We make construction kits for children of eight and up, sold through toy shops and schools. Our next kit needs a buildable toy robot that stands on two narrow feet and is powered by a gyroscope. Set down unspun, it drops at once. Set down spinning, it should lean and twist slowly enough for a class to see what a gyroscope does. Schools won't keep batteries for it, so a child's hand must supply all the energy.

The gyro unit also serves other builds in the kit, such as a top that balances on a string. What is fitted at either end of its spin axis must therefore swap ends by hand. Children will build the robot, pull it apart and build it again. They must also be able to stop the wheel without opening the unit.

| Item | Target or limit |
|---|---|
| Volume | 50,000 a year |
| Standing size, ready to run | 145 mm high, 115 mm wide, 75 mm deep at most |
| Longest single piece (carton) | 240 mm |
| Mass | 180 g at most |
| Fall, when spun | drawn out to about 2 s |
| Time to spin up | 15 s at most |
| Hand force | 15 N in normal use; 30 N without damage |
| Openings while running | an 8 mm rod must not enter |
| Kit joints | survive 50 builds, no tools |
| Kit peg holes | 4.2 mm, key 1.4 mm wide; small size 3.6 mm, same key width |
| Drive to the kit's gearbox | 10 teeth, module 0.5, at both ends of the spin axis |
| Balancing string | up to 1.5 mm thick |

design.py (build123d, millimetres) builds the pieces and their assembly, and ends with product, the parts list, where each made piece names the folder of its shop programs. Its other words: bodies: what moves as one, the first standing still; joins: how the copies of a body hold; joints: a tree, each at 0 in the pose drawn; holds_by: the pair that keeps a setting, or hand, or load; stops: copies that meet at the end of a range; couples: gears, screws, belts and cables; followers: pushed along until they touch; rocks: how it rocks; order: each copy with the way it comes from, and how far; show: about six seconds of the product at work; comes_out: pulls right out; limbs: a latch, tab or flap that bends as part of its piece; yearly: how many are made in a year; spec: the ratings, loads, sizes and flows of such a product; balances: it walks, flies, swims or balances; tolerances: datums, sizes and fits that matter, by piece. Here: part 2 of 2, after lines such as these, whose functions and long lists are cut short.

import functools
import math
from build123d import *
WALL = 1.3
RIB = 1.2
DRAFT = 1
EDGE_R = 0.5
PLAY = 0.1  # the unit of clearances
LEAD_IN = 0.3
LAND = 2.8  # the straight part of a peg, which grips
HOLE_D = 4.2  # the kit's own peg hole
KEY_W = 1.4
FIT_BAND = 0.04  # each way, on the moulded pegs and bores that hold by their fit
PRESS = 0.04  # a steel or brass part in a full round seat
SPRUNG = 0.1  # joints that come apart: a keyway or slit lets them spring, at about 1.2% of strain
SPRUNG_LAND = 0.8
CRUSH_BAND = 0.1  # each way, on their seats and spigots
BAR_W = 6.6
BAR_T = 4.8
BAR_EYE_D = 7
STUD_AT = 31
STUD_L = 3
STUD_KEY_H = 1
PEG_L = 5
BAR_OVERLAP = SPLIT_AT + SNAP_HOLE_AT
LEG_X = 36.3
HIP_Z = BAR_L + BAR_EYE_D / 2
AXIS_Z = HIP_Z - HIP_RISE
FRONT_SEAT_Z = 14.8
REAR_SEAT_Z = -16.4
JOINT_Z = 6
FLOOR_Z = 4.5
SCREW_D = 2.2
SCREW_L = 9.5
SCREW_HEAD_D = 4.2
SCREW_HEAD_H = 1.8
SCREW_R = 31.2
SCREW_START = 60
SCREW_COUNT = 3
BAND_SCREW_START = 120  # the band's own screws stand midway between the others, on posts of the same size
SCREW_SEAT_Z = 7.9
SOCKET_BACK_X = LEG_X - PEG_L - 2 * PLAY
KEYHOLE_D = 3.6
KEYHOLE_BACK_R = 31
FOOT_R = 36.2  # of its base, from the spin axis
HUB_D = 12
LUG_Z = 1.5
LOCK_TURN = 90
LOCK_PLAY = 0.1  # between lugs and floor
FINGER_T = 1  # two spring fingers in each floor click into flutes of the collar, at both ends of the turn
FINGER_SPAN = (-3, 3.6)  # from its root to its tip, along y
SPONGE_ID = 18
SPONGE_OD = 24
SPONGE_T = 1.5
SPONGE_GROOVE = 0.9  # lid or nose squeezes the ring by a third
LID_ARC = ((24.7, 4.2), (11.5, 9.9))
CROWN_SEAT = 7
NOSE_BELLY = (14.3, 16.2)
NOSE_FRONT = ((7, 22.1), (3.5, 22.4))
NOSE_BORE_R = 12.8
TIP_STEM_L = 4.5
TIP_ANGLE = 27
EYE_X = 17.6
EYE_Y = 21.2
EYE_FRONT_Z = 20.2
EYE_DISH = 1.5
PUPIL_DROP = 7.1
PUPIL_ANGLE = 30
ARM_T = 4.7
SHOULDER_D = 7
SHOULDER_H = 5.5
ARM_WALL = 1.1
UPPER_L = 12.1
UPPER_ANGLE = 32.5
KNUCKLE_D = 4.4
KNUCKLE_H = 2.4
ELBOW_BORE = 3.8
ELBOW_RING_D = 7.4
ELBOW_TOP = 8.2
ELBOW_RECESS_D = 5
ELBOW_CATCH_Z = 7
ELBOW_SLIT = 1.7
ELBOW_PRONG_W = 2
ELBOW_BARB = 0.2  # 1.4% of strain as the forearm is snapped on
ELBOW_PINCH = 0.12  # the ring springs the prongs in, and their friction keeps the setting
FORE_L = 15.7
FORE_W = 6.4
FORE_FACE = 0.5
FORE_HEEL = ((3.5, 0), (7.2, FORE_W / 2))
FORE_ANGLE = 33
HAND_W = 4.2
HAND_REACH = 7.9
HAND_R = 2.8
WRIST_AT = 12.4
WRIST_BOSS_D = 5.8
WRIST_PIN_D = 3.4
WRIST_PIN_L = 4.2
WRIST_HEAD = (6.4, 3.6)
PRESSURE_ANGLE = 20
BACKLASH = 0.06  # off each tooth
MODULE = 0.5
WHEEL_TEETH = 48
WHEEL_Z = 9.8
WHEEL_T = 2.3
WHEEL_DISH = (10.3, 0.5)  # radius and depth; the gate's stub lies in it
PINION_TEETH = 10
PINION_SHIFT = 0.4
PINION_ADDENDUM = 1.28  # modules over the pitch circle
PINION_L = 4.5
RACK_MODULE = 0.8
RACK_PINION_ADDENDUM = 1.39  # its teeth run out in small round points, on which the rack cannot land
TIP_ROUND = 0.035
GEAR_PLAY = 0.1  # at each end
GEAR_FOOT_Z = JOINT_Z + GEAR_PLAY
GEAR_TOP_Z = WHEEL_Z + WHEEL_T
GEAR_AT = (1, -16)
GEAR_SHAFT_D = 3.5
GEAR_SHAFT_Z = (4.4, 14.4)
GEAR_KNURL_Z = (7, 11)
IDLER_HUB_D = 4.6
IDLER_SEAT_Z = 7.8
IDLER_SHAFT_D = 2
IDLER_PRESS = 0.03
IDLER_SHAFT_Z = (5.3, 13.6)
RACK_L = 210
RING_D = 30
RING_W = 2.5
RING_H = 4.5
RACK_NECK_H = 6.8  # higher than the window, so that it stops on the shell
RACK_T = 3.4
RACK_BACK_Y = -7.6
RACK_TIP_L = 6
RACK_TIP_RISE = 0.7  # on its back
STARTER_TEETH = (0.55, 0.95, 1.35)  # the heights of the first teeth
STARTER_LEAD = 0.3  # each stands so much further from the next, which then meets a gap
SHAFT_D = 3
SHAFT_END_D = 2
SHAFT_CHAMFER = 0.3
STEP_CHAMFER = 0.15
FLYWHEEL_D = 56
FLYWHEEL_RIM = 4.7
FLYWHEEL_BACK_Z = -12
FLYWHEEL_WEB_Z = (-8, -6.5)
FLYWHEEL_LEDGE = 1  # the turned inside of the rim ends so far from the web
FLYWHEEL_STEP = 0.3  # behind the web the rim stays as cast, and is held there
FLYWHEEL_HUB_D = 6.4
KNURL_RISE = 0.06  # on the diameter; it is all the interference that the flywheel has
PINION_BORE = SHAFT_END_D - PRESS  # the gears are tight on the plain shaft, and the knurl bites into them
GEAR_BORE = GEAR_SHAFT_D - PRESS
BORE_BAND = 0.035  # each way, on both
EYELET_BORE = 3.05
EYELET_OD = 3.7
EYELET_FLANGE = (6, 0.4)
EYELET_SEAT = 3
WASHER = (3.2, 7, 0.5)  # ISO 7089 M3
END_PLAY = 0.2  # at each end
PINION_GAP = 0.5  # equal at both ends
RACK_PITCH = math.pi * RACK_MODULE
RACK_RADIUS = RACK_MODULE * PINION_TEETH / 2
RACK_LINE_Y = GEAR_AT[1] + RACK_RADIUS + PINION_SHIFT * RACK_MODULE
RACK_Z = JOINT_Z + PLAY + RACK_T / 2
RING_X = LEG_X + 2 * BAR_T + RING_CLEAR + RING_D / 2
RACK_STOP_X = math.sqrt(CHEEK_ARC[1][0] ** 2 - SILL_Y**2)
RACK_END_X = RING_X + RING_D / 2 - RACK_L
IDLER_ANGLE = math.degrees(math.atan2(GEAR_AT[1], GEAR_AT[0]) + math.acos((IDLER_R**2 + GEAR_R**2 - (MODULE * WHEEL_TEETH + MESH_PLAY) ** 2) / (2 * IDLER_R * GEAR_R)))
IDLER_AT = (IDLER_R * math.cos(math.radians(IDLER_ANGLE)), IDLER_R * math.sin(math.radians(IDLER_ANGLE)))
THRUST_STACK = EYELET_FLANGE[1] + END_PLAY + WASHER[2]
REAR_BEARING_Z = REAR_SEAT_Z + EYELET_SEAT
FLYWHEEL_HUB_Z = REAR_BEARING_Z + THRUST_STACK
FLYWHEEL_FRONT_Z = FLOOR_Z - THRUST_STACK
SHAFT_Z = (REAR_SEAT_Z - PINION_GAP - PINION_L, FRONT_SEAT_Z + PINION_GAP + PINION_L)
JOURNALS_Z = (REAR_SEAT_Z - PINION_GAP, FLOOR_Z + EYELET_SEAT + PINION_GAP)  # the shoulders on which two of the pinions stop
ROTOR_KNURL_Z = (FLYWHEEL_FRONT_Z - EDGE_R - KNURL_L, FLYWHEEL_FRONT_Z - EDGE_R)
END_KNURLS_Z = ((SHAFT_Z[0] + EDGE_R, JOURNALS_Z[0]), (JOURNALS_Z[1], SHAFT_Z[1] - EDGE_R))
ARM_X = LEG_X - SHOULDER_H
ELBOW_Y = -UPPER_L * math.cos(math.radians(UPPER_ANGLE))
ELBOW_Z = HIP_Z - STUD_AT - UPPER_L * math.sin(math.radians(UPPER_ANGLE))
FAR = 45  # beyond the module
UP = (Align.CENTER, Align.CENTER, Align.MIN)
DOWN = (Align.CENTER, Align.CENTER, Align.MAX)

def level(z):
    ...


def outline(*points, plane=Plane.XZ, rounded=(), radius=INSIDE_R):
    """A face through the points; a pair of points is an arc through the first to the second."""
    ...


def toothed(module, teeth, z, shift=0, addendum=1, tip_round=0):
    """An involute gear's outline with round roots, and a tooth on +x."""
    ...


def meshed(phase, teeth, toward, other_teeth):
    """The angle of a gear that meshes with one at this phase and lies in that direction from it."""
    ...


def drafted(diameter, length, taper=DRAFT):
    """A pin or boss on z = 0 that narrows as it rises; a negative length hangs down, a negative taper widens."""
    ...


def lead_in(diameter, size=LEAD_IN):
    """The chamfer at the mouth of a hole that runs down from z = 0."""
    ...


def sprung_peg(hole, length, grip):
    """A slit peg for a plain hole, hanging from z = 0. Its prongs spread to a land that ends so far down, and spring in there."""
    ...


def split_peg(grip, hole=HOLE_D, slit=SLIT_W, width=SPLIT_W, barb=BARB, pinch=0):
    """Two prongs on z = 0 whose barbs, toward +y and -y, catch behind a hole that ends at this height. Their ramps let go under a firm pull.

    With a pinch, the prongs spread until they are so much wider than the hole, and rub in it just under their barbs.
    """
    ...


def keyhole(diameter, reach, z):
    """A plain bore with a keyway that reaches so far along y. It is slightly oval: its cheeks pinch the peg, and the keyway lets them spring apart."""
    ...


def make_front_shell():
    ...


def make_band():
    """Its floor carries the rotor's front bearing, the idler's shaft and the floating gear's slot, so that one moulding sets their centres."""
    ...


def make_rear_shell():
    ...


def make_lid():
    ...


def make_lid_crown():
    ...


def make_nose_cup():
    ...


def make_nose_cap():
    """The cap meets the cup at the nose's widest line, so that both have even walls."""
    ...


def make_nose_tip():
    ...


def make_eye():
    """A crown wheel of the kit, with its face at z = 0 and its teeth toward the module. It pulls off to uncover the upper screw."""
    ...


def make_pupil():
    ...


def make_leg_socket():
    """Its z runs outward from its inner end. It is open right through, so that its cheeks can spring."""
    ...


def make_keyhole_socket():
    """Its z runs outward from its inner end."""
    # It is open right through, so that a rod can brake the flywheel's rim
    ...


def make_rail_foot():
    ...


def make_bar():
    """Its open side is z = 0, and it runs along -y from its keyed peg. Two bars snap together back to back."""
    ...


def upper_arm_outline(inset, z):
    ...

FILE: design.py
def upper_arm_pocket():
    with BuildPart() as pocket:
        extrude(upper_arm_outline(ARM_WALL, 0), ARM_T - RIB, dir=(0, 0, 1), taper=DRAFT)
        with Locations((UPPER_L, 0, KNUCKLE_H - ARM_WALL)):
            Cylinder(ELBOW_RING_D / 2 + 2 * PLAY + ARM_WALL, ARM_T, align=UP, mode=Mode.SUBTRACT)
        with Locations((0, 0, RIB)):
            add(drafted(BAR_W + 2 * ARM_WALL, ARM_T, -DRAFT), mode=Mode.SUBTRACT)
    return pocket.part


@functools.cache
def make_upper_arm_right():
    """From the shoulder along +x to the elbow's split pin."""
    with BuildPart() as arm:
        extrude(upper_arm_outline(0, 0), ARM_T, dir=(0, 0, 1), taper=DRAFT)
        add(drafted(SHOULDER_D, SHOULDER_H))
        add(upper_arm_pocket(), mode=Mode.SUBTRACT)
        with Locations((UPPER_L, 0, KNUCKLE_H)):
            Cylinder(ELBOW_RING_D / 2 + 2 * PLAY, ARM_T, align=UP, mode=Mode.SUBTRACT)
        with Locations((UPPER_L, 0)):
            Cylinder(KNUCKLE_D / 2, KNUCKLE_H, align=UP)
        with Locations((UPPER_L, 0, KNUCKLE_H)):
            add(split_peg(ELBOW_CATCH_Z + PLAY - KNUCKLE_H, ELBOW_BORE, ELBOW_SLIT, ELBOW_PRONG_W, ELBOW_BARB, ELBOW_PINCH))
        # Clip for the bar's keyed stud: its keyway runs out through the back
        extrude(keyhole(HOLE_D, SHOULDER_D, 0).rotate(Axis.Z, 90 - UPPER_ANGLE), SHOULDER_H, mode=Mode.SUBTRACT)
        with Locations((0, 0, SHOULDER_H)):
            add(lead_in(HOLE_D - 3 * PLAY), mode=Mode.SUBTRACT)
        with Locations(Rot(0, 0, -UPPER_ANGLE) * Pos(SHOULDER_D / 2 + 2 * PLAY, 0, SHOULDER_H)):
            Box(2 * BAR_W, KEY_W, STUD_KEY_H + PLAY, align=(Align.MAX, Align.CENTER, Align.MAX), mode=Mode.SUBTRACT)
    return arm.part


@functools.cache
def make_upper_arm_left():
    with BuildPart() as arm:
        add(make_upper_arm_right())
        mirror(about=Plane.XZ, mode=Mode.REPLACE)
    return arm.part


def forearm_pockets():
    half, depth = FORE_W / 2 - ARM_WALL, ARM_T - FORE_FACE - RIB
    (heel_x, _), (shin_x, _) = FORE_HEEL
    hollow = ((heel_x + ARM_WALL, -half), (WRIST_AT, -half), (WRIST_AT, half), (shin_x + ARM_WALL / 2, half), (heel_x + ARM_WALL, -ARM_WALL / 2))
    near, far, low = FORE_L - HAND_W + ARM_WALL, FORE_L - ARM_WALL, ARM_WALL - HAND_REACH
    palm = ((near, -FORE_W / 2), (near, low), (far, low), (far, -FORE_W / 2))
    with BuildPart() as pockets:
        extrude(outline(*hollow, plane=level(FORE_FACE)), depth, dir=(0, 0, 1), taper=DRAFT)
        extrude(outline(*palm, plane=level(FORE_FACE), rounded=[palm[1]], radius=HAND_R - ARM_WALL), depth, dir=(0, 0, 1), taper=DRAFT)
        with Locations((WRIST_AT, 0, FORE_FACE)):
            add(drafted(WRIST_BOSS_D, ARM_T, -DRAFT), mode=Mode.SUBTRACT)
    return pockets.part


def forearm_bridge(z):
    """What ties the elbow's ring to the forearm."""
    end, edge = FORE_HEEL[0][0] + ARM_WALL / 2, PLAY - FORE_W / 2
    return outline((0, edge), (end, edge), (end, 0), (0, 0), plane=level(z))


@functools.cache
def make_forearm_right():
    """From the elbow's ring along +x to the wrist, with the hand toward -y."""
    half, top, ring_z = FORE_W / 2, ARM_T, KNUCKLE_H + PLAY
    heel, shin = FORE_HEEL
    fingers = (FORE_L - HAND_W, -HAND_REACH)
    body = ((heel[0], -half), (fingers[0], -half), fingers, (FORE_L, -HAND_REACH), (FORE_L, half), shin, heel)
    with BuildPart() as arm:
        extrude(outline(*body, plane=level(FORE_FACE), rounded=[fingers], radius=HAND_R), top - FORE_FACE, dir=(0, 0, 1), taper=DRAFT)
        add(forearm_pockets(), mode=Mode.SUBTRACT)
        extrude(forearm_bridge(ring_z), top - ring_z, dir=(0, 0, 1))
        with BuildSketch(level(ring_z)):
            Circle(ELBOW_RING_D / 2)
        extrude(amount=ELBOW_TOP - ring_z, taper=DRAFT)
        Hole(ELBOW_BORE / 2, FAR)
        with Locations((0, 0, ELBOW_CATCH_Z)):
            Cylinder(ELBOW_RECESS_D / 2, ELBOW_TOP, align=UP, mode=Mode.SUBTRACT)
        with Locations(Pos(0, 0, ring_z) * Rot(180, 0, 0)):
            add(lead_in(ELBOW_BORE), mode=Mode.SUBTRACT)
        with Locations(Pos(WRIST_AT, 0, FORE_FACE) * Rot(180, 0, 0)):
            Hole(WRIST_PIN_D / 2, FAR)
            add(lead_in(WRIST_PIN_D), mode=Mode.SUBTRACT)
    return arm.part


@functools.cache
def make_forearm_left():
    with BuildPart() as arm:
        add(make_forearm_right())
        mirror(about=Plane.XZ, mode=Mode.REPLACE)
    return arm.part


@functools.cache
def make_wrist_pin():
    diameter, height = WRIST_HEAD
    with BuildPart() as pin:
        with BuildSketch():
            Circle(diameter / 2)
        extrude(amount=height, taper=DRAFT)
        fillet(pin.edges().sort_by(Axis.Z)[-1], LEAD_IN)
        add(sprung_peg(WRIST_PIN_D, WRIST_PIN_L, WRIST_PIN_L - EDGE_R))
        with Locations((0, 0, RIB)):
            Cylinder(WRIST_PIN_D / 2, height, align=UP, mode=Mode.SUBTRACT)
    return pin.part


def bore(diameter, low, high):
    """A gear's bore, with a lead-in at each end."""
    radius, lead = diameter / 2, STEP_CHAMFER
    return outline((0, low), (radius + lead, low), (radius, low + lead), (radius, high - lead), (radius + lead, high), (0, high))


@functools.cache
def make_pinion():
    """Neither end runs on anything."""
    with BuildPart() as pinion:
        extrude(toothed(MODULE, PINION_TEETH, 0, PINION_SHIFT, PINION_ADDENDUM), PINION_L, dir=(0, 0, 1))
        revolve(bore(PINION_BORE, 0, PINION_L), Axis.Z, mode=Mode.SUBTRACT)
    return pinion.part


def gear_wheel(hub_d):
    dish_r, depth = WHEEL_DISH
    dish = ((hub_d / 2, GEAR_TOP_Z), (hub_d / 2 + depth, GEAR_TOP_Z - depth), (dish_r - depth, GEAR_TOP_Z - depth), (dish_r, GEAR_TOP_Z))
    with BuildPart() as wheel:
        extrude(toothed(MODULE, WHEEL_TEETH, WHEEL_Z), WHEEL_T, dir=(0, 0, 1))
        revolve(outline(*dish), Axis.Z, mode=Mode.SUBTRACT)
    return wheel.part


@functools.cache
def make_floating_gear():
    """48 teeth for the idler over 10 coarser ones for the rack."""
    with BuildPart() as gear:
        extrude(toothed(RACK_MODULE, PINION_TEETH, GEAR_FOOT_Z, PINION_SHIFT, RACK_PINION_ADDENDUM, TIP_ROUND), WHEEL_Z - GEAR_FOOT_Z, dir=(0, 0, 1))
        add(gear_wheel(GEAR_SHAFT_D + 2 * WALL))
        revolve(bore(GEAR_BORE, GEAR_FOOT_Z, GEAR_TOP_Z), Axis.Z, mode=Mode.SUBTRACT)
    return gear.part


@functools.cache
def make_idler_gear():
    low = IDLER_SEAT_Z + GEAR_PLAY
    with BuildPart() as gear:
        add(gear_wheel(IDLER_HUB_D))
        with Locations((0, 0, low)):
            Cylinder(IDLER_HUB_D / 2, WHEEL_Z - low, align=UP)
        revolve(bore(IDLER_SHAFT_D + PLAY, low, GEAR_TOP_Z), Axis.Z, mode=Mode.SUBTRACT)
    return gear.part


@functools.cache
def make_rack():
    """The ring is at the origin, the strip runs along -x, and the teeth point up from its back, z = 0."""
    line = RACK_BACK_Y - RACK_LINE_Y
    root, tip = line - 1.25 * RACK_MODULE, line + RACK_MODULE
    slope = math.tan(math.radians(PRESSURE_ANGLE))
    end, shoulder, joint = RING_D / 2 - RACK_L, RACK_STOP_X - RING_X, RIB - RING_D / 2
    first = GEAR_AT[0] - RING_X + RACK_PITCH / 2
    centres = [x for k in range(-RACK_L, RACK_L) if end + RACK_TIP_L + RACK_PITCH < (x := first + k * RACK_PITCH) < shoulder - RACK_PITCH / 2]
    starters = [(x - (len(STARTER_TEETH) - k) * STARTER_LEAD, root + height) for k, (x, height) in enumerate(zip(centres, STARTER_TEETH))]
    teeth = starters + [(x, tip) for x in centres[len(starters):]]
    half = (RACK_PITCH / 2 - BACKLASH) / 2
    edge = [(x + side * (half + (line - z) * slope), z) for x, top in teeth for side, z in ((-1, root), (-1, top), (1, top), (1, root))]
    neck = ((shoulder - PLAY, root), (shoulder, RACK_NECK_H), (shoulder + RING_W, RACK_NECK_H), (joint - RING_W, RING_H), (joint, RING_H), (joint, 0))
    side_lean, ring_lean = (height * math.tan(math.radians(DRAFT)) for height in (RACK_NECK_H, RING_H))
    with BuildPart() as rack:
        extrude(outline((end + RACK_TIP_L, 0), (end, RACK_TIP_RISE), (end, root - RIB), (end + RACK_TIP_L, root), *edge, *neck), RACK_T, both=True)
        extrude(outline((-RACK_T / 2, 0), (RACK_T / 2, 0), (RACK_T / 2 - side_lean, RACK_NECK_H), (side_lean - RACK_T / 2, RACK_NECK_H), plane=Plane.YZ), RACK_L, both=True, mode=Mode.INTERSECT)
        for side in (1, -1):
            extrude(outline((end, side * RACK_T / 4), (end + RACK_TIP_L, side * (RACK_T / 2 + PLAY)), (end, side * RACK_T), plane=Plane.XY), FAR, both=True, mode=Mode.SUBTRACT)
        inner = RING_D / 2 - RING_W
        corners = [(RING_D / 2 - ring_lean, RING_H), (inner + ring_lean, RING_H)]
        revolve(outline((inner, 0), (RING_D / 2, 0), *corners, rounded=corners), Axis.Z)
    return rack.part


def flywheel_section(stock=0.0):
    """Rim, web and hub. One half of the die forms the back, which stays as cast; the casting has stock on the front of rim and hub, and no bore."""
    web_low, web_high = FLYWHEEL_WEB_Z
    outer, hub, axis, front = FLYWHEEL_D / 2, FLYWHEEL_HUB_D / 2, SHAFT_D / 2, FLYWHEEL_FRONT_Z
    inner, held, lean = outer - FLYWHEEL_RIM, outer - FLYWHEEL_STEP, math.tan(math.radians(2 * DRAFT))
    cast_inner, ledge_z = inner - 2 * FLYWHEEL_STEP, web_high + FLYWHEEL_LEDGE
    corners = [(hub + (web_low - FLYWHEEL_HUB_Z) * lean, web_low), (inner, web_low), (cast_inner, web_high), (hub + (front - web_high) * lean, web_high)]
    back = (
        (axis + LEAD_IN, FLYWHEEL_HUB_Z),
        (hub, FLYWHEEL_HUB_Z),
        *corners[:2],
        (inner + (web_low - FLYWHEEL_BACK_Z) * lean, FLYWHEEL_BACK_Z),
        (held - (web_high - FLYWHEEL_BACK_Z) * lean / 2, FLYWHEEL_BACK_Z),
        (held, web_high),
    )
    if stock:
        top = front + stock
        rim = ((outer + stock + (top - web_high) * lean / 2, web_high), (outer + stock, top), (cast_inner + (top - web_high) * lean, top))
        middle = ((hub - stock * lean, top), (0, top), (0, FLYWHEEL_HUB_Z + 2 * LEAD_IN), (axis - LEAD_IN, FLYWHEEL_HUB_Z + 2 * LEAD_IN))
    else:
        outside = ((outer, web_high), (outer, front - LEAD_IN), (outer - LEAD_IN, front))
        rim = (*outside, (inner + LEAD_IN, front), (inner, front - LEAD_IN), (inner, ledge_z), (cast_inner + FLYWHEEL_LEDGE * lean, ledge_z))
        middle = ((hub, front), (axis + LEAD_IN, front), (axis, front - LEAD_IN), (axis, FLYWHEEL_HUB_Z + LEAD_IN))
    return outline(*back, *rim, *corners[2:], *middle, rounded=corners)


@functools.cache
def make_flywheel():
    with BuildPart() as wheel:
        revolve(flywheel_section(), Axis.Z)
    return wheel.part


def shaft(diameter, span, knurls=(), edge=SHAFT_CHAMFER):
    with BuildPart() as rod:
        Cylinder(diameter / 2, span[1] - span[0], align=UP)
        chamfer(rod.edges().filter_by(GeomType.CIRCLE), edge)
        for start, end in knurls:
            with Locations((0, 0, start - span[0])):
                Cylinder((diameter + KNURL_RISE) / 2, end - start, align=UP)
    return rod.part


def make_rotor_shaft():
    """The knurls of its thin ends pass through flywheel and eyelets without touching; that of the flywheel lies between the journals."""
    with BuildPart() as rod:
        add(shaft(SHAFT_END_D, SHAFT_Z, END_KNURLS_Z))
        with Locations((0, 0, JOURNALS_Z[0] - SHAFT_Z[0])):
            add(shaft(SHAFT_D, JOURNALS_Z, [ROTOR_KNURL_Z], STEP_CHAMFER))
    return rod.part


def make_gear_shaft():
    return shaft(GEAR_SHAFT_D, GEAR_SHAFT_Z, [GEAR_KNURL_Z])


def make_idler_shaft():
    return shaft(IDLER_SHAFT_D, IDLER_SHAFT_Z)


def make_sponge_ring():
    with BuildPart() as ring:
        Cylinder(SPONGE_OD / 2, SPONGE_T, align=UP)
        Hole(SPONGE_ID / 2, FAR)
    return ring.part


def make_eyelet():
    """Its barrel stands on z = 0, over the flange and the bell mouth."""
    flange_d, flange_t = EYELET_FLANGE
    with BuildPart() as eyelet:
        Cylinder(EYELET_OD / 2, EYELET_SEAT, align=UP)
        chamfer(eyelet.edges().sort_by(Axis.Z)[-1], STEP_CHAMFER)
        Cylinder(flange_d / 2, flange_t, align=DOWN)
        Hole(EYELET_BORE / 2, FAR)
        fillet(eyelet.edges().group_by(Axis.Z)[0].sort_by(SortBy.LENGTH)[0], flange_t)
    return eyelet.part


def make_washer():
    hole, outside, thickness = WASHER
    with BuildPart() as washer:
        Cylinder(outside / 2, thickness, align=UP)
        Hole(hole / 2, FAR)
    return washer.part


def make_screw(wings=4):
    """The band's own screws have a recess with three wings, which no household screwdriver fits."""
    head_r = SCREW_HEAD_D / 2
    with BuildPart() as screw:
        head = ((head_r, 0), (head_r, 0.9), ((0.85 * head_r, 1.5), (0.55 * head_r, SCREW_HEAD_H)), (0, SCREW_HEAD_H))
        revolve(outline((0, -SCREW_L), (0.2, -SCREW_L), (SCREW_D / 2, 0.8 * SCREW_D - SCREW_L), (SCREW_D / 2, 0), *head), Axis.Z)
        with BuildSketch(level(SCREW_HEAD_H)):
            with PolarLocations(0, wings):
                Rectangle(SCREW_D / 2, 0.5, align=(Align.MIN, Align.CENTER))
        extrude(amount=-1, mode=Mode.SUBTRACT)
    return screw.part


MODULE_AT = Pos(0, 0, AXIS_Z) * Rot(90, 0, 0)
FRONT_SEAT = MODULE_AT * Pos(0, 0, FRONT_SEAT_Z)
REAR_SEAT = MODULE_AT * Pos(0, 0, REAR_SEAT_Z) * Rot(180, 0, 0)
SEATS = (FRONT_SEAT, REAR_SEAT)
NOSE_AT = FRONT_SEAT * Pos(0, 0, LOCK_PLAY / 2)
BEARINGS = (MODULE_AT * Pos(0, 0, FLOOR_Z), REAR_SEAT * Pos(0, 0, -EYELET_SEAT))
SIDES = (1, -1)
GEAR_PHASE = 90
IDLER_PHASE = meshed(GEAR_PHASE, WHEEL_TEETH, math.degrees(math.atan2(IDLER_AT[1] - GEAR_AT[1], IDLER_AT[0] - GEAR_AT[0])), WHEEL_TEETH)
ROTOR_PHASE = meshed(IDLER_PHASE, WHEEL_TEETH, IDLER_ANGLE + 180, PINION_TEETH)


def sideways(side, x, y, z, turn=0):
    """A place on the right (1) or left (-1), with its z outward and its y up before the turn."""
    return Location(Plane((side * x, y, z), x_dir=(0, side, 0), z_dir=(side, 0, 0))) * Rot(0, 0, turn)


def upper_arm_at(side):
    return sideways(side, ARM_X, 0, HIP_Z - STUD_AT, 90 + side * (90 + UPPER_ANGLE))


def forearm_at(side):
    return sideways(side, ARM_X, ELBOW_Y, ELBOW_Z, 90 - side * (90 + FORE_ANGLE))


def keyhole_at(side, radius):
    return Location(Plane((0, 0, AXIS_Z + side * radius), x_dir=(-side, 0, 0), z_dir=(0, 0, side)))


def in_module(x, y, z=0):
    return [x, -z, AXIS_Z + y]


if __name__ == "__main__":
    eyelet, washer, screw, band_screw = make_eyelet(), make_washer(), make_screw(), make_screw(3)
    assembly = Compound(children=[
        MODULE_AT * make_rear_shell(),  # Rear shell-1
        MODULE_AT * make_band(),  # Band-1
        MODULE_AT * make_front_shell(),  # Front shell-1
        *[MODULE_AT * place * Pos(0, 0, SCREW_SEAT_Z) * screw for place in PolarLocations(SCREW_R, SCREW_COUNT, SCREW_START)],  # Screw
        *[MODULE_AT * place * Pos(0, 0, JOINT_Z) * band_screw for place in PolarLocations(SCREW_R, SCREW_COUNT, BAND_SCREW_START)],  # Band screw
        *[sideways(side, SOCKET_BACK_X, 0, HIP_Z) * make_leg_socket() for side in SIDES],  # Leg socket
        *[keyhole_at(side, KEYHOLE_BACK_R) * make_keyhole_socket() for side in SIDES],  # Keyhole socket
        keyhole_at(-1, FOOT_R) * make_rail_foot(),  # Rail foot-1
        *[bearing * eyelet for bearing in BEARINGS],  # Eyelet
        *[bearing * Pos(0, 0, END_PLAY / 2 - THRUST_STACK) * washer for bearing in BEARINGS],  # Washer
        MODULE_AT * Pos(0, 0, SHAFT_Z[0]) * make_rotor_shaft(),  # Rotor shaft-1
        MODULE_AT * make_flywheel(),  # Flywheel-1
        MODULE_AT * Pos(0, 0, JOURNALS_Z[1]) * Rot(0, 0, ROTOR_PHASE) * make_pinion(),  # Pinion-1
        *[seat * Pos(0, 0, PINION_GAP) * make_pinion() for seat in SEATS],  # Pinion
        MODULE_AT * Pos(*IDLER_AT, IDLER_SHAFT_Z[0]) * make_idler_shaft(),  # Idler shaft-1
        MODULE_AT * Pos(*IDLER_AT) * Rot(0, 0, IDLER_PHASE) * make_idler_gear(),  # Idler gear-1
        MODULE_AT * Pos(*GEAR_AT, GEAR_SHAFT_Z[0]) * make_gear_shaft(),  # Gear shaft-1
        MODULE_AT * Pos(*GEAR_AT) * Rot(0, 0, GEAR_PHASE) * make_floating_gear(),  # Floating gear-1
        MODULE_AT * Pos(RING_X, RACK_BACK_Y, RACK_Z) * Rot(90, 0, 0) * make_rack(),  # Rack-1
        REAR_SEAT * Pos(0, 0, -SPONGE_GROOVE) * make_sponge_ring(),  # Sponge ring-1
        REAR_SEAT * make_lid(),  # Lid-1
        REAR_SEAT * make_lid_crown(),  # Lid crown-1
        NOSE_AT * make_nose_cup(),  # Nose cup-1
        NOSE_AT * make_nose_cap(),  # Nose cap-1
        NOSE_AT * Pos(0, 0, NOSE_FRONT[1][1]) * Rot(0, 0, TIP_ANGLE) * make_nose_tip(),  # Nose tip-1
        *[MODULE_AT * Pos(side * EYE_X, EYE_Y, EYE_FRONT_Z) * make_eye() for side in SIDES],  # Eye
        *[MODULE_AT * Pos(side * EYE_X, EYE_Y - PUPIL_DROP, EYE_FRONT_Z) * Rot(0, 0, side * PUPIL_ANGLE) * make_pupil() for side in SIDES],  # Pupil
        *[sideways(side, LEG_X, 0, HIP_Z) * make_bar() for side in SIDES],  # Bar
        *[sideways(side, LEG_X + 2 * BAR_T, 0, HIP_Z - BAR_OVERLAP) * Rot(180, 0, 0) * make_bar() for side in SIDES],  # Bar
        upper_arm_at(1) * make_upper_arm_right(),  # Upper arm right-1
        upper_arm_at(-1) * make_upper_arm_left(),  # Upper arm left-1
        forearm_at(1) * make_forearm_right(),  # Forearm right-1
        forearm_at(-1) * make_forearm_left(),  # Forearm left-1
        *[forearm_at(side) * Pos(WRIST_AT, 0, FORE_FACE) * Rot(180, 0, 0) * make_wrist_pin() for side in SIDES],  # Wrist pin
    ])

RED, WHITE, YELLOW = "#d51f24 plastic", "#ece8e1 plastic", "#e6a81c plastic"
MADE = {
    "Front shell": ("ABS", RED),
    "Band": ("ABS", WHITE),
    "Rear shell": ("ABS", RED),
    "Lid": ("ABS", RED),
    "Lid crown": ("ABS", RED),
    "Leg socket": ("ABS", YELLOW),
    "Keyhole socket": ("ABS", YELLOW),
    "Rail foot": ("ABS", YELLOW),
    "Nose cup": ("ABS", WHITE),
    "Nose cap": ("ABS", WHITE),
    "Nose tip": ("ABS", WHITE),
    "Eye": ("ABS", WHITE),
    "Pupil": ("ABS", YELLOW),
    "Bar": ("ABS", YELLOW),
    "Upper arm right": ("ABS", WHITE),
    "Upper arm left": ("ABS", WHITE),
    "Forearm right": ("ABS", WHITE),
    "Forearm left": ("ABS", WHITE),
    "Wrist pin": ("ABS", RED),
    "Rack": ("acetal (POM)", "#55565a plastic"),
    "Floating gear": ("acetal (POM)", RED),
    "Idler gear": ("acetal (POM)", WHITE),
    "Pinion": ("acetal (POM)", WHITE),
    "Flywheel": ("zinc", "zinc"),
    "Rotor shaft": ("stainless steel 304", "stainless steel"),
    "Gear shaft": ("stainless steel 304", "stainless steel"),
    "Idler shaft": ("stainless steel 304", "stainless steel"),
    "Sponge ring": ("foam", "black foam"),
}
FORWARD, BACKWARD, RIGHT, LEFT = [0, -1, 0], [0, 1, 0], [1, 0, 0], [-1, 0, 0]
RACK_STROKE = GEAR_AT[0] - RACK_END_X - RACK_TIP_L - (len(STARTER_TEETH) + 2) * RACK_PITCH  # until the last full teeth reach the gear
GEAR_STROKE = -math.degrees(RACK_STROKE / RACK_RADIUS)
ELBOW_OPEN = 207
LEAN = 10
FINGER_BEND = 4
LOCKS = (("lid", "Lid-1", "Rear shell-1", REAR_SEAT), ("nose", "Nose cup-1", "Front shell-1", NOSE_AT))
AXIS = in_module(0, 0)


def put(names, way, travel, **more):
    return {"put": names, "from": way, "travel": travel, **more}


def finger(name, copy, seat, side):
    """One of a lock's two spring fingers, which bends about its root."""
    (root_y, tip_y), outer = FINGER_SPAN, HUB_D / 2 + PLAY + FINGER_T
    root_x = math.sqrt((outer - FINGER_T / 2) ** 2 - root_y**2)
    xs, ys = sorted((side * (root_x - FINGER_T), side * (outer + PLAY / 2))), sorted((side * root_y, side * tip_y))
    root = Plane(seat * Pos(side * root_x, side * root_y, LUG_Z / 2))
    return {"name": name, "of": copy, "box": [[xs[0], ys[0], -PLAY], [xs[1], ys[1], LUG_Z + PLAY]], "at": list(root.origin), "axis": list(-root.z_dir), "range": [0, FINGER_BEND]}


def fit(diameter, at, band=FIT_BAND):
    """A peg or bore round this point that holds by its size, with its band on both sides of it."""
    return {"at": list(at), "d": diameter, "size": [-band, band]}


def stilt(side, hand, inner, outer, pin):
    outward, inward = [side, 0, 0], [-side, 0, 0]
    arm = [put([f"Upper arm {hand}-1"], outward, 10), put([f"Forearm {hand}-1"], outward, 10), put([pin], inward, 10)]
    leg = [put([inner], outward, 10), put([outer], outward, 15), put([f"@{hand} arm"], inward, 15)]
    return [{"group": f"{hand} arm", "steps": arm}, {"group": f"{hand} stilt", "steps": leg}, put([f"@{hand} stilt"], outward, 25)]


FITS = {
    "Pinion": [fit(PINION_BORE, (0, 0, PINION_L / 2), BORE_BAND)],
    "Floating gear": [fit(GEAR_BORE, (0, 0, WHEEL_Z), BORE_BAND)],
    "Band": [fit(EYELET_OD - PRESS, (0, 0, JOINT_Z)), fit(IDLER_SHAFT_D - IDLER_PRESS, (*IDLER_AT, JOINT_Z))],
    "Rear shell": [fit(EYELET_OD - PRESS, (0, 0, REAR_BEARING_Z - EYELET_SEAT / 2))],
    "Lid": [fit(2 * LID_ARC[1][0], (0, 0, CROWN_SEAT + WALL), CRUSH_BAND)],
    "Lid crown": [fit(2 * LID_ARC[1][0] - PLAY, (0, 0, CROWN_SEAT + WALL), CRUSH_BAND)],
    "Nose cup": [fit(2 * NOSE_BORE_R, (0, 0, NOSE_BELLY[1] - WALL), CRUSH_BAND)],
    "Nose cap": [fit(2 * NOSE_BORE_R - PLAY, (0, 0, NOSE_BELLY[1] - WALL), CRUSH_BAND), fit(HOLE_D, (0, 0, NOSE_FRONT[1][1] - WALL))],
    "Nose tip": [fit(HOLE_D + SPRUNG, (0, 0, EDGE_R + SPRUNG_LAND / 2 - TIP_STEM_L))],
    "Eye": [fit(HOLE_D, (0, -PUPIL_DROP, -EYE_DISH - WALL))],
    "Pupil": [fit(HOLE_D + SPRUNG, (0, 0, FRONT_SEAT_Z + SPRUNG_LAND / 2 - EYE_FRONT_Z))],
    "Wrist pin": [fit(WRIST_PIN_D + SPRUNG, (0, 0, EDGE_R + SPRUNG_LAND / 2 - WRIST_PIN_L))],
    "Bar": [fit(HOLE_D - PLAY, (0, 0, -PEG_L / 2)), fit(HOLE_D - PLAY, (0, -STUD_AT, -STUD_L / 2))],
    "Rail foot": [fit(KEYHOLE_D - PLAY, (0, 0, -LAND / 2))],
    **{f"Upper arm {hand}": [fit(ELBOW_BORE + ELBOW_PINCH, (UPPER_L, 0, ELBOW_CATCH_Z - SPRUNG_LAND / 2))] for hand in ("right", "left")},
    **{f"Forearm {hand}": [fit(ELBOW_BORE, (0, 0, ARM_T)), fit(WRIST_PIN_D, (WRIST_AT, 0, ARM_T / 2))] for hand in ("right", "left")},
}

product = {
    "name": "Gyroscope stilt robot",
    "yearly": 50000,
    "pieces": {
        **{name: {"folder": name.lower().replace(" ", "_"), "material": material, "finish": finish} for name, (material, finish) in MADE.items()},
        "Screw": {"bought": "TAPPING 2.2x9.5"},
        "Band screw": {"bought": "TAPPING 2.2x9.5"},  # ordered with the three-winged recess
        "Washer": {"bought": "ISO7089 M3"},
        "Eyelet": {"bought": "brass eyelet, bore 3.05, barrel 3.7 x 3, flange 6", "material": "brass C260", "finish": "brass", "grams": 0.15},
    },

    # The hand on the rack is the only supply: there is no motor, cable or board. Five to ten pulls of 15 N give 5,000 to 7,000 rpm.
    # Eyelets, washers, slots and teeth get a drop of the kit's oil before the front shell goes on.
    "bodies": {
        "frame": ["Rear shell-1"],
        "rack": ["Rack-1"],
        "floating gear": ["Floating gear-1", "Gear shaft-1"],
        "idler": ["Idler gear-1"],
        "rotor": ["Flywheel-1", "Rotor shaft-1", "Pinion-1", "Pinion-2", "Pinion-3"],
        "lid": ["Lid-1", "Lid crown-1"],
        "nose": ["Nose cup-1", "Nose cap-1", "Nose tip-1"],
        "right forearm": ["Forearm right-1", "Wrist pin-1"],
        "left forearm": ["Forearm left-1", "Wrist pin-2"],
    },
    # Pinions, floating gear and flywheel are pressed onto knurls. The kit's pegs and sockets spring, and come apart again.
    "joins": [
        ["Eyelet-1", "Band-1", "press"],
        ["Idler shaft-1", "Band-1", "press"],
        ["Sponge ring-1", "Rear shell-1", "press"],
        ["Eyelet-2", "Rear shell-1", "press"],
        ["Rotor shaft-1", "Flywheel-1", "press"],
        *[["Rotor shaft-1", f"Pinion-{k}", "press"] for k in (1, 2, 3)],
        ["Gear shaft-1", "Floating gear-1", "press"],
        ["Rail foot-1", "Keyhole socket-2", "press"],
        ["Lid crown-1", "Lid-1", "press"],
        ["Nose cap-1", "Nose cup-1", "press"],
        ["Nose tip-1", "Nose cap-1", "press"],
        *[[f"Eye-{k}", "Front shell-1", "snap"] for k in (1, 2)],
        *[[f"Pupil-{k}", f"Eye-{k}", "press"] for k in (1, 2)],
        *[[f"Bar-{k}", f"Leg socket-{k}", "press"] for k in (1, 2)],
        *[[f"Bar-{k + 2}", f"Bar-{k}", "snap"] for k in (1, 2)],
        ["Upper arm right-1", "Bar-1", "press"],
        ["Upper arm left-1", "Bar-2", "press"],
        ["Wrist pin-1", "Forearm right-1", "press"],
        ["Wrist pin-2", "Forearm left-1", "press"],
    ],
    "tolerances": {name: {"features": features} for name, features in FITS.items()},
    "joints": [
        {"name": "rack", "type": "slide", "on": "frame", "moves": "rack", "at": in_module(0, RACK_LINE_Y, RACK_Z), "axis": RIGHT, "range": [0, RACK_STROKE], "comes_out": True},
        {"name": "floating gear", "type": "hinge", "on": "frame", "moves": "floating gear", "at": in_module(*GEAR_AT, WHEEL_Z), "axis": FORWARD, "range": [GEAR_STROKE, 0]},
        {"name": "idler", "type": "hinge", "on": "frame", "moves": "idler", "at": in_module(*IDLER_AT, WHEEL_Z), "axis": FORWARD},
        {"name": "rotor", "type": "hinge", "on": "frame", "moves": "rotor", "at": AXIS, "axis": FORWARD},
        {"name": "lid lock", "type": "hinge", "on": "frame", "moves": "lid", "at": in_module(0, 0, REAR_SEAT_Z), "axis": FORWARD, "range": [0, LOCK_TURN], "holds_by": ["lid finger 1", "Rear shell-1"]},
        {"name": "nose lock", "type": "hinge", "on": "frame", "moves": "nose", "at": in_module(0, 0, FRONT_SEAT_Z), "axis": BACKWARD, "range": [0, LOCK_TURN], "holds_by": ["nose finger 1", "Front shell-1"]},
        *[
            {"name": f"{hand} elbow", "type": "hinge", "on": "frame", "moves": f"{hand} forearm", "at": [side * LEG_X, ELBOW_Y, ELBOW_Z], "axis": LEFT, "range": [0, ELBOW_OPEN], "holds_by": [f"Upper arm {hand}-1", f"Forearm {hand}-1"]}
            for side, hand in ((1, "right"), (-1, "left"))
        ],
    ],
    "stops": [
        {"joint": "rack", "at": 0, "between": ["Rack-1", "Front shell-1"]},
        *[{"joint": "lid lock", "at": at, "between": ["Lid-1", "Rear shell-1"]} for at in (0, LOCK_TURN)],
        *[{"joint": "nose lock", "at": at, "between": ["Nose cup-1", "Front shell-1"]} for at in (0, LOCK_TURN)],
    ],
    "limbs": [finger(f"{lock} finger {k}", copy, seat, side) for lock, copy, _, seat in LOCKS for k, side in enumerate(SIDES, 1)],
    "followers": [{"joint": f"{lock} finger {k}", "between": [f"{lock} finger {k}", shell], "toward": -1} for lock, _, shell, _ in LOCKS for k in (1, 2)],
    "couples": [
        {"follows": "rack", "drive": "floating gear", "ratio": -math.radians(RACK_RADIUS), "between": ["Rack-1", "Floating gear-1"]},
        {"follows": "idler", "drive": "floating gear", "ratio": -1, "between": ["Idler gear-1", "Floating gear-1"]},
        {"follows": "rotor", "drive": "idler", "ratio": -WHEEL_TEETH / PINION_TEETH, "between": ["Pinion-1", "Idler gear-1"]},
    ],
    "rocks": {"axis": RIGHT, "centre": [0, 0, BAR_EYE_D / 2], "range": [-LEAN, LEAN]},
    "balances": True,
    "order": [
        put(["Rear shell-1"], FORWARD, 30),
        put(["Eyelet-2"], FORWARD, 25),
        put(["Washer-2"], FORWARD, 25),
        {"group": "rotor", "steps": [put(["Flywheel-1"], FORWARD, 10), put(["Rotor shaft-1"], FORWARD, 40)]},
        put(["@rotor"], FORWARD, 35),
        put(["Washer-1"], FORWARD, 20),
        put(["Leg socket-1", "Leg socket-2", "Keyhole socket-1", "Keyhole socket-2"], FORWARD, 15),
        {"group": "band", "steps": [put(["Band-1"], FORWARD, 10), put(["Eyelet-1"], BACKWARD, 15), put(["Idler shaft-1"], FORWARD, 10)]},
        put(["@band"], FORWARD, 30),
        put([f"Band screw-{k + 1}" for k in range(SCREW_COUNT)], FORWARD, 25),
        put(["Pinion-1"], FORWARD, 15),
        put(["Idler gear-1"], FORWARD, 20),
        {"group": "floating gear", "steps": [put(["Floating gear-1"], FORWARD, 10), put(["Gear shaft-1"], FORWARD, 12)]},
        put(["@floating gear"], FORWARD, 20),
        put(["Front shell-1"], FORWARD, 20),
        put([f"Screw-{k + 1}" for k in range(SCREW_COUNT)], FORWARD, 25),
        put(["Pinion-2"], FORWARD, 10),
        put(["Pinion-3"], BACKWARD, 10),
        put(["Sponge ring-1"], BACKWARD, 10),
        {"group": "lid", "steps": [put(["Lid-1"], BACKWARD, 10), put(["Lid crown-1"], BACKWARD, 10)]},
        put(["@lid"], BACKWARD, 15, turn={"at": AXIS, "axis": FORWARD, "angle": LOCK_TURN}),
        put(["Eye-1", "Eye-2"], FORWARD, 15),
        put(["Pupil-1", "Pupil-2"], FORWARD, 15),
        {"group": "nose", "steps": [put(["Nose cup-1"], FORWARD, 10), put(["Nose cap-1"], FORWARD, 10), put(["Nose tip-1"], FORWARD, 10)]},
        put(["@nose"], FORWARD, 15, turn={"at": AXIS, "axis": BACKWARD, "angle": LOCK_TURN}),
        put(["Rail foot-1"], [0, 0, -1], 10),
        *stilt(1, "right", "Bar-1", "Bar-3", "Wrist pin-1"),
        *stilt(-1, "left", "Bar-2", "Bar-4", "Wrist pin-2"),
        put(["Rack-1"], RIGHT, RACK_L),
    ],
    "show": [
        {"move": {"right elbow": 110, "left elbow": 110}, "seconds": 1},
        {"move": {"floating gear": GEAR_STROKE / 2}, "seconds": 2.5, "steady": True},
        {"move": {"floating gear": GEAR_STROKE, "rock": LEAN}, "seconds": 2.5, "steady": True},
    ],
    "spec": {"grams": 157, "size": [None, None, 130], "loads": [{"joint": "rack", "newtons": 30}]},
}
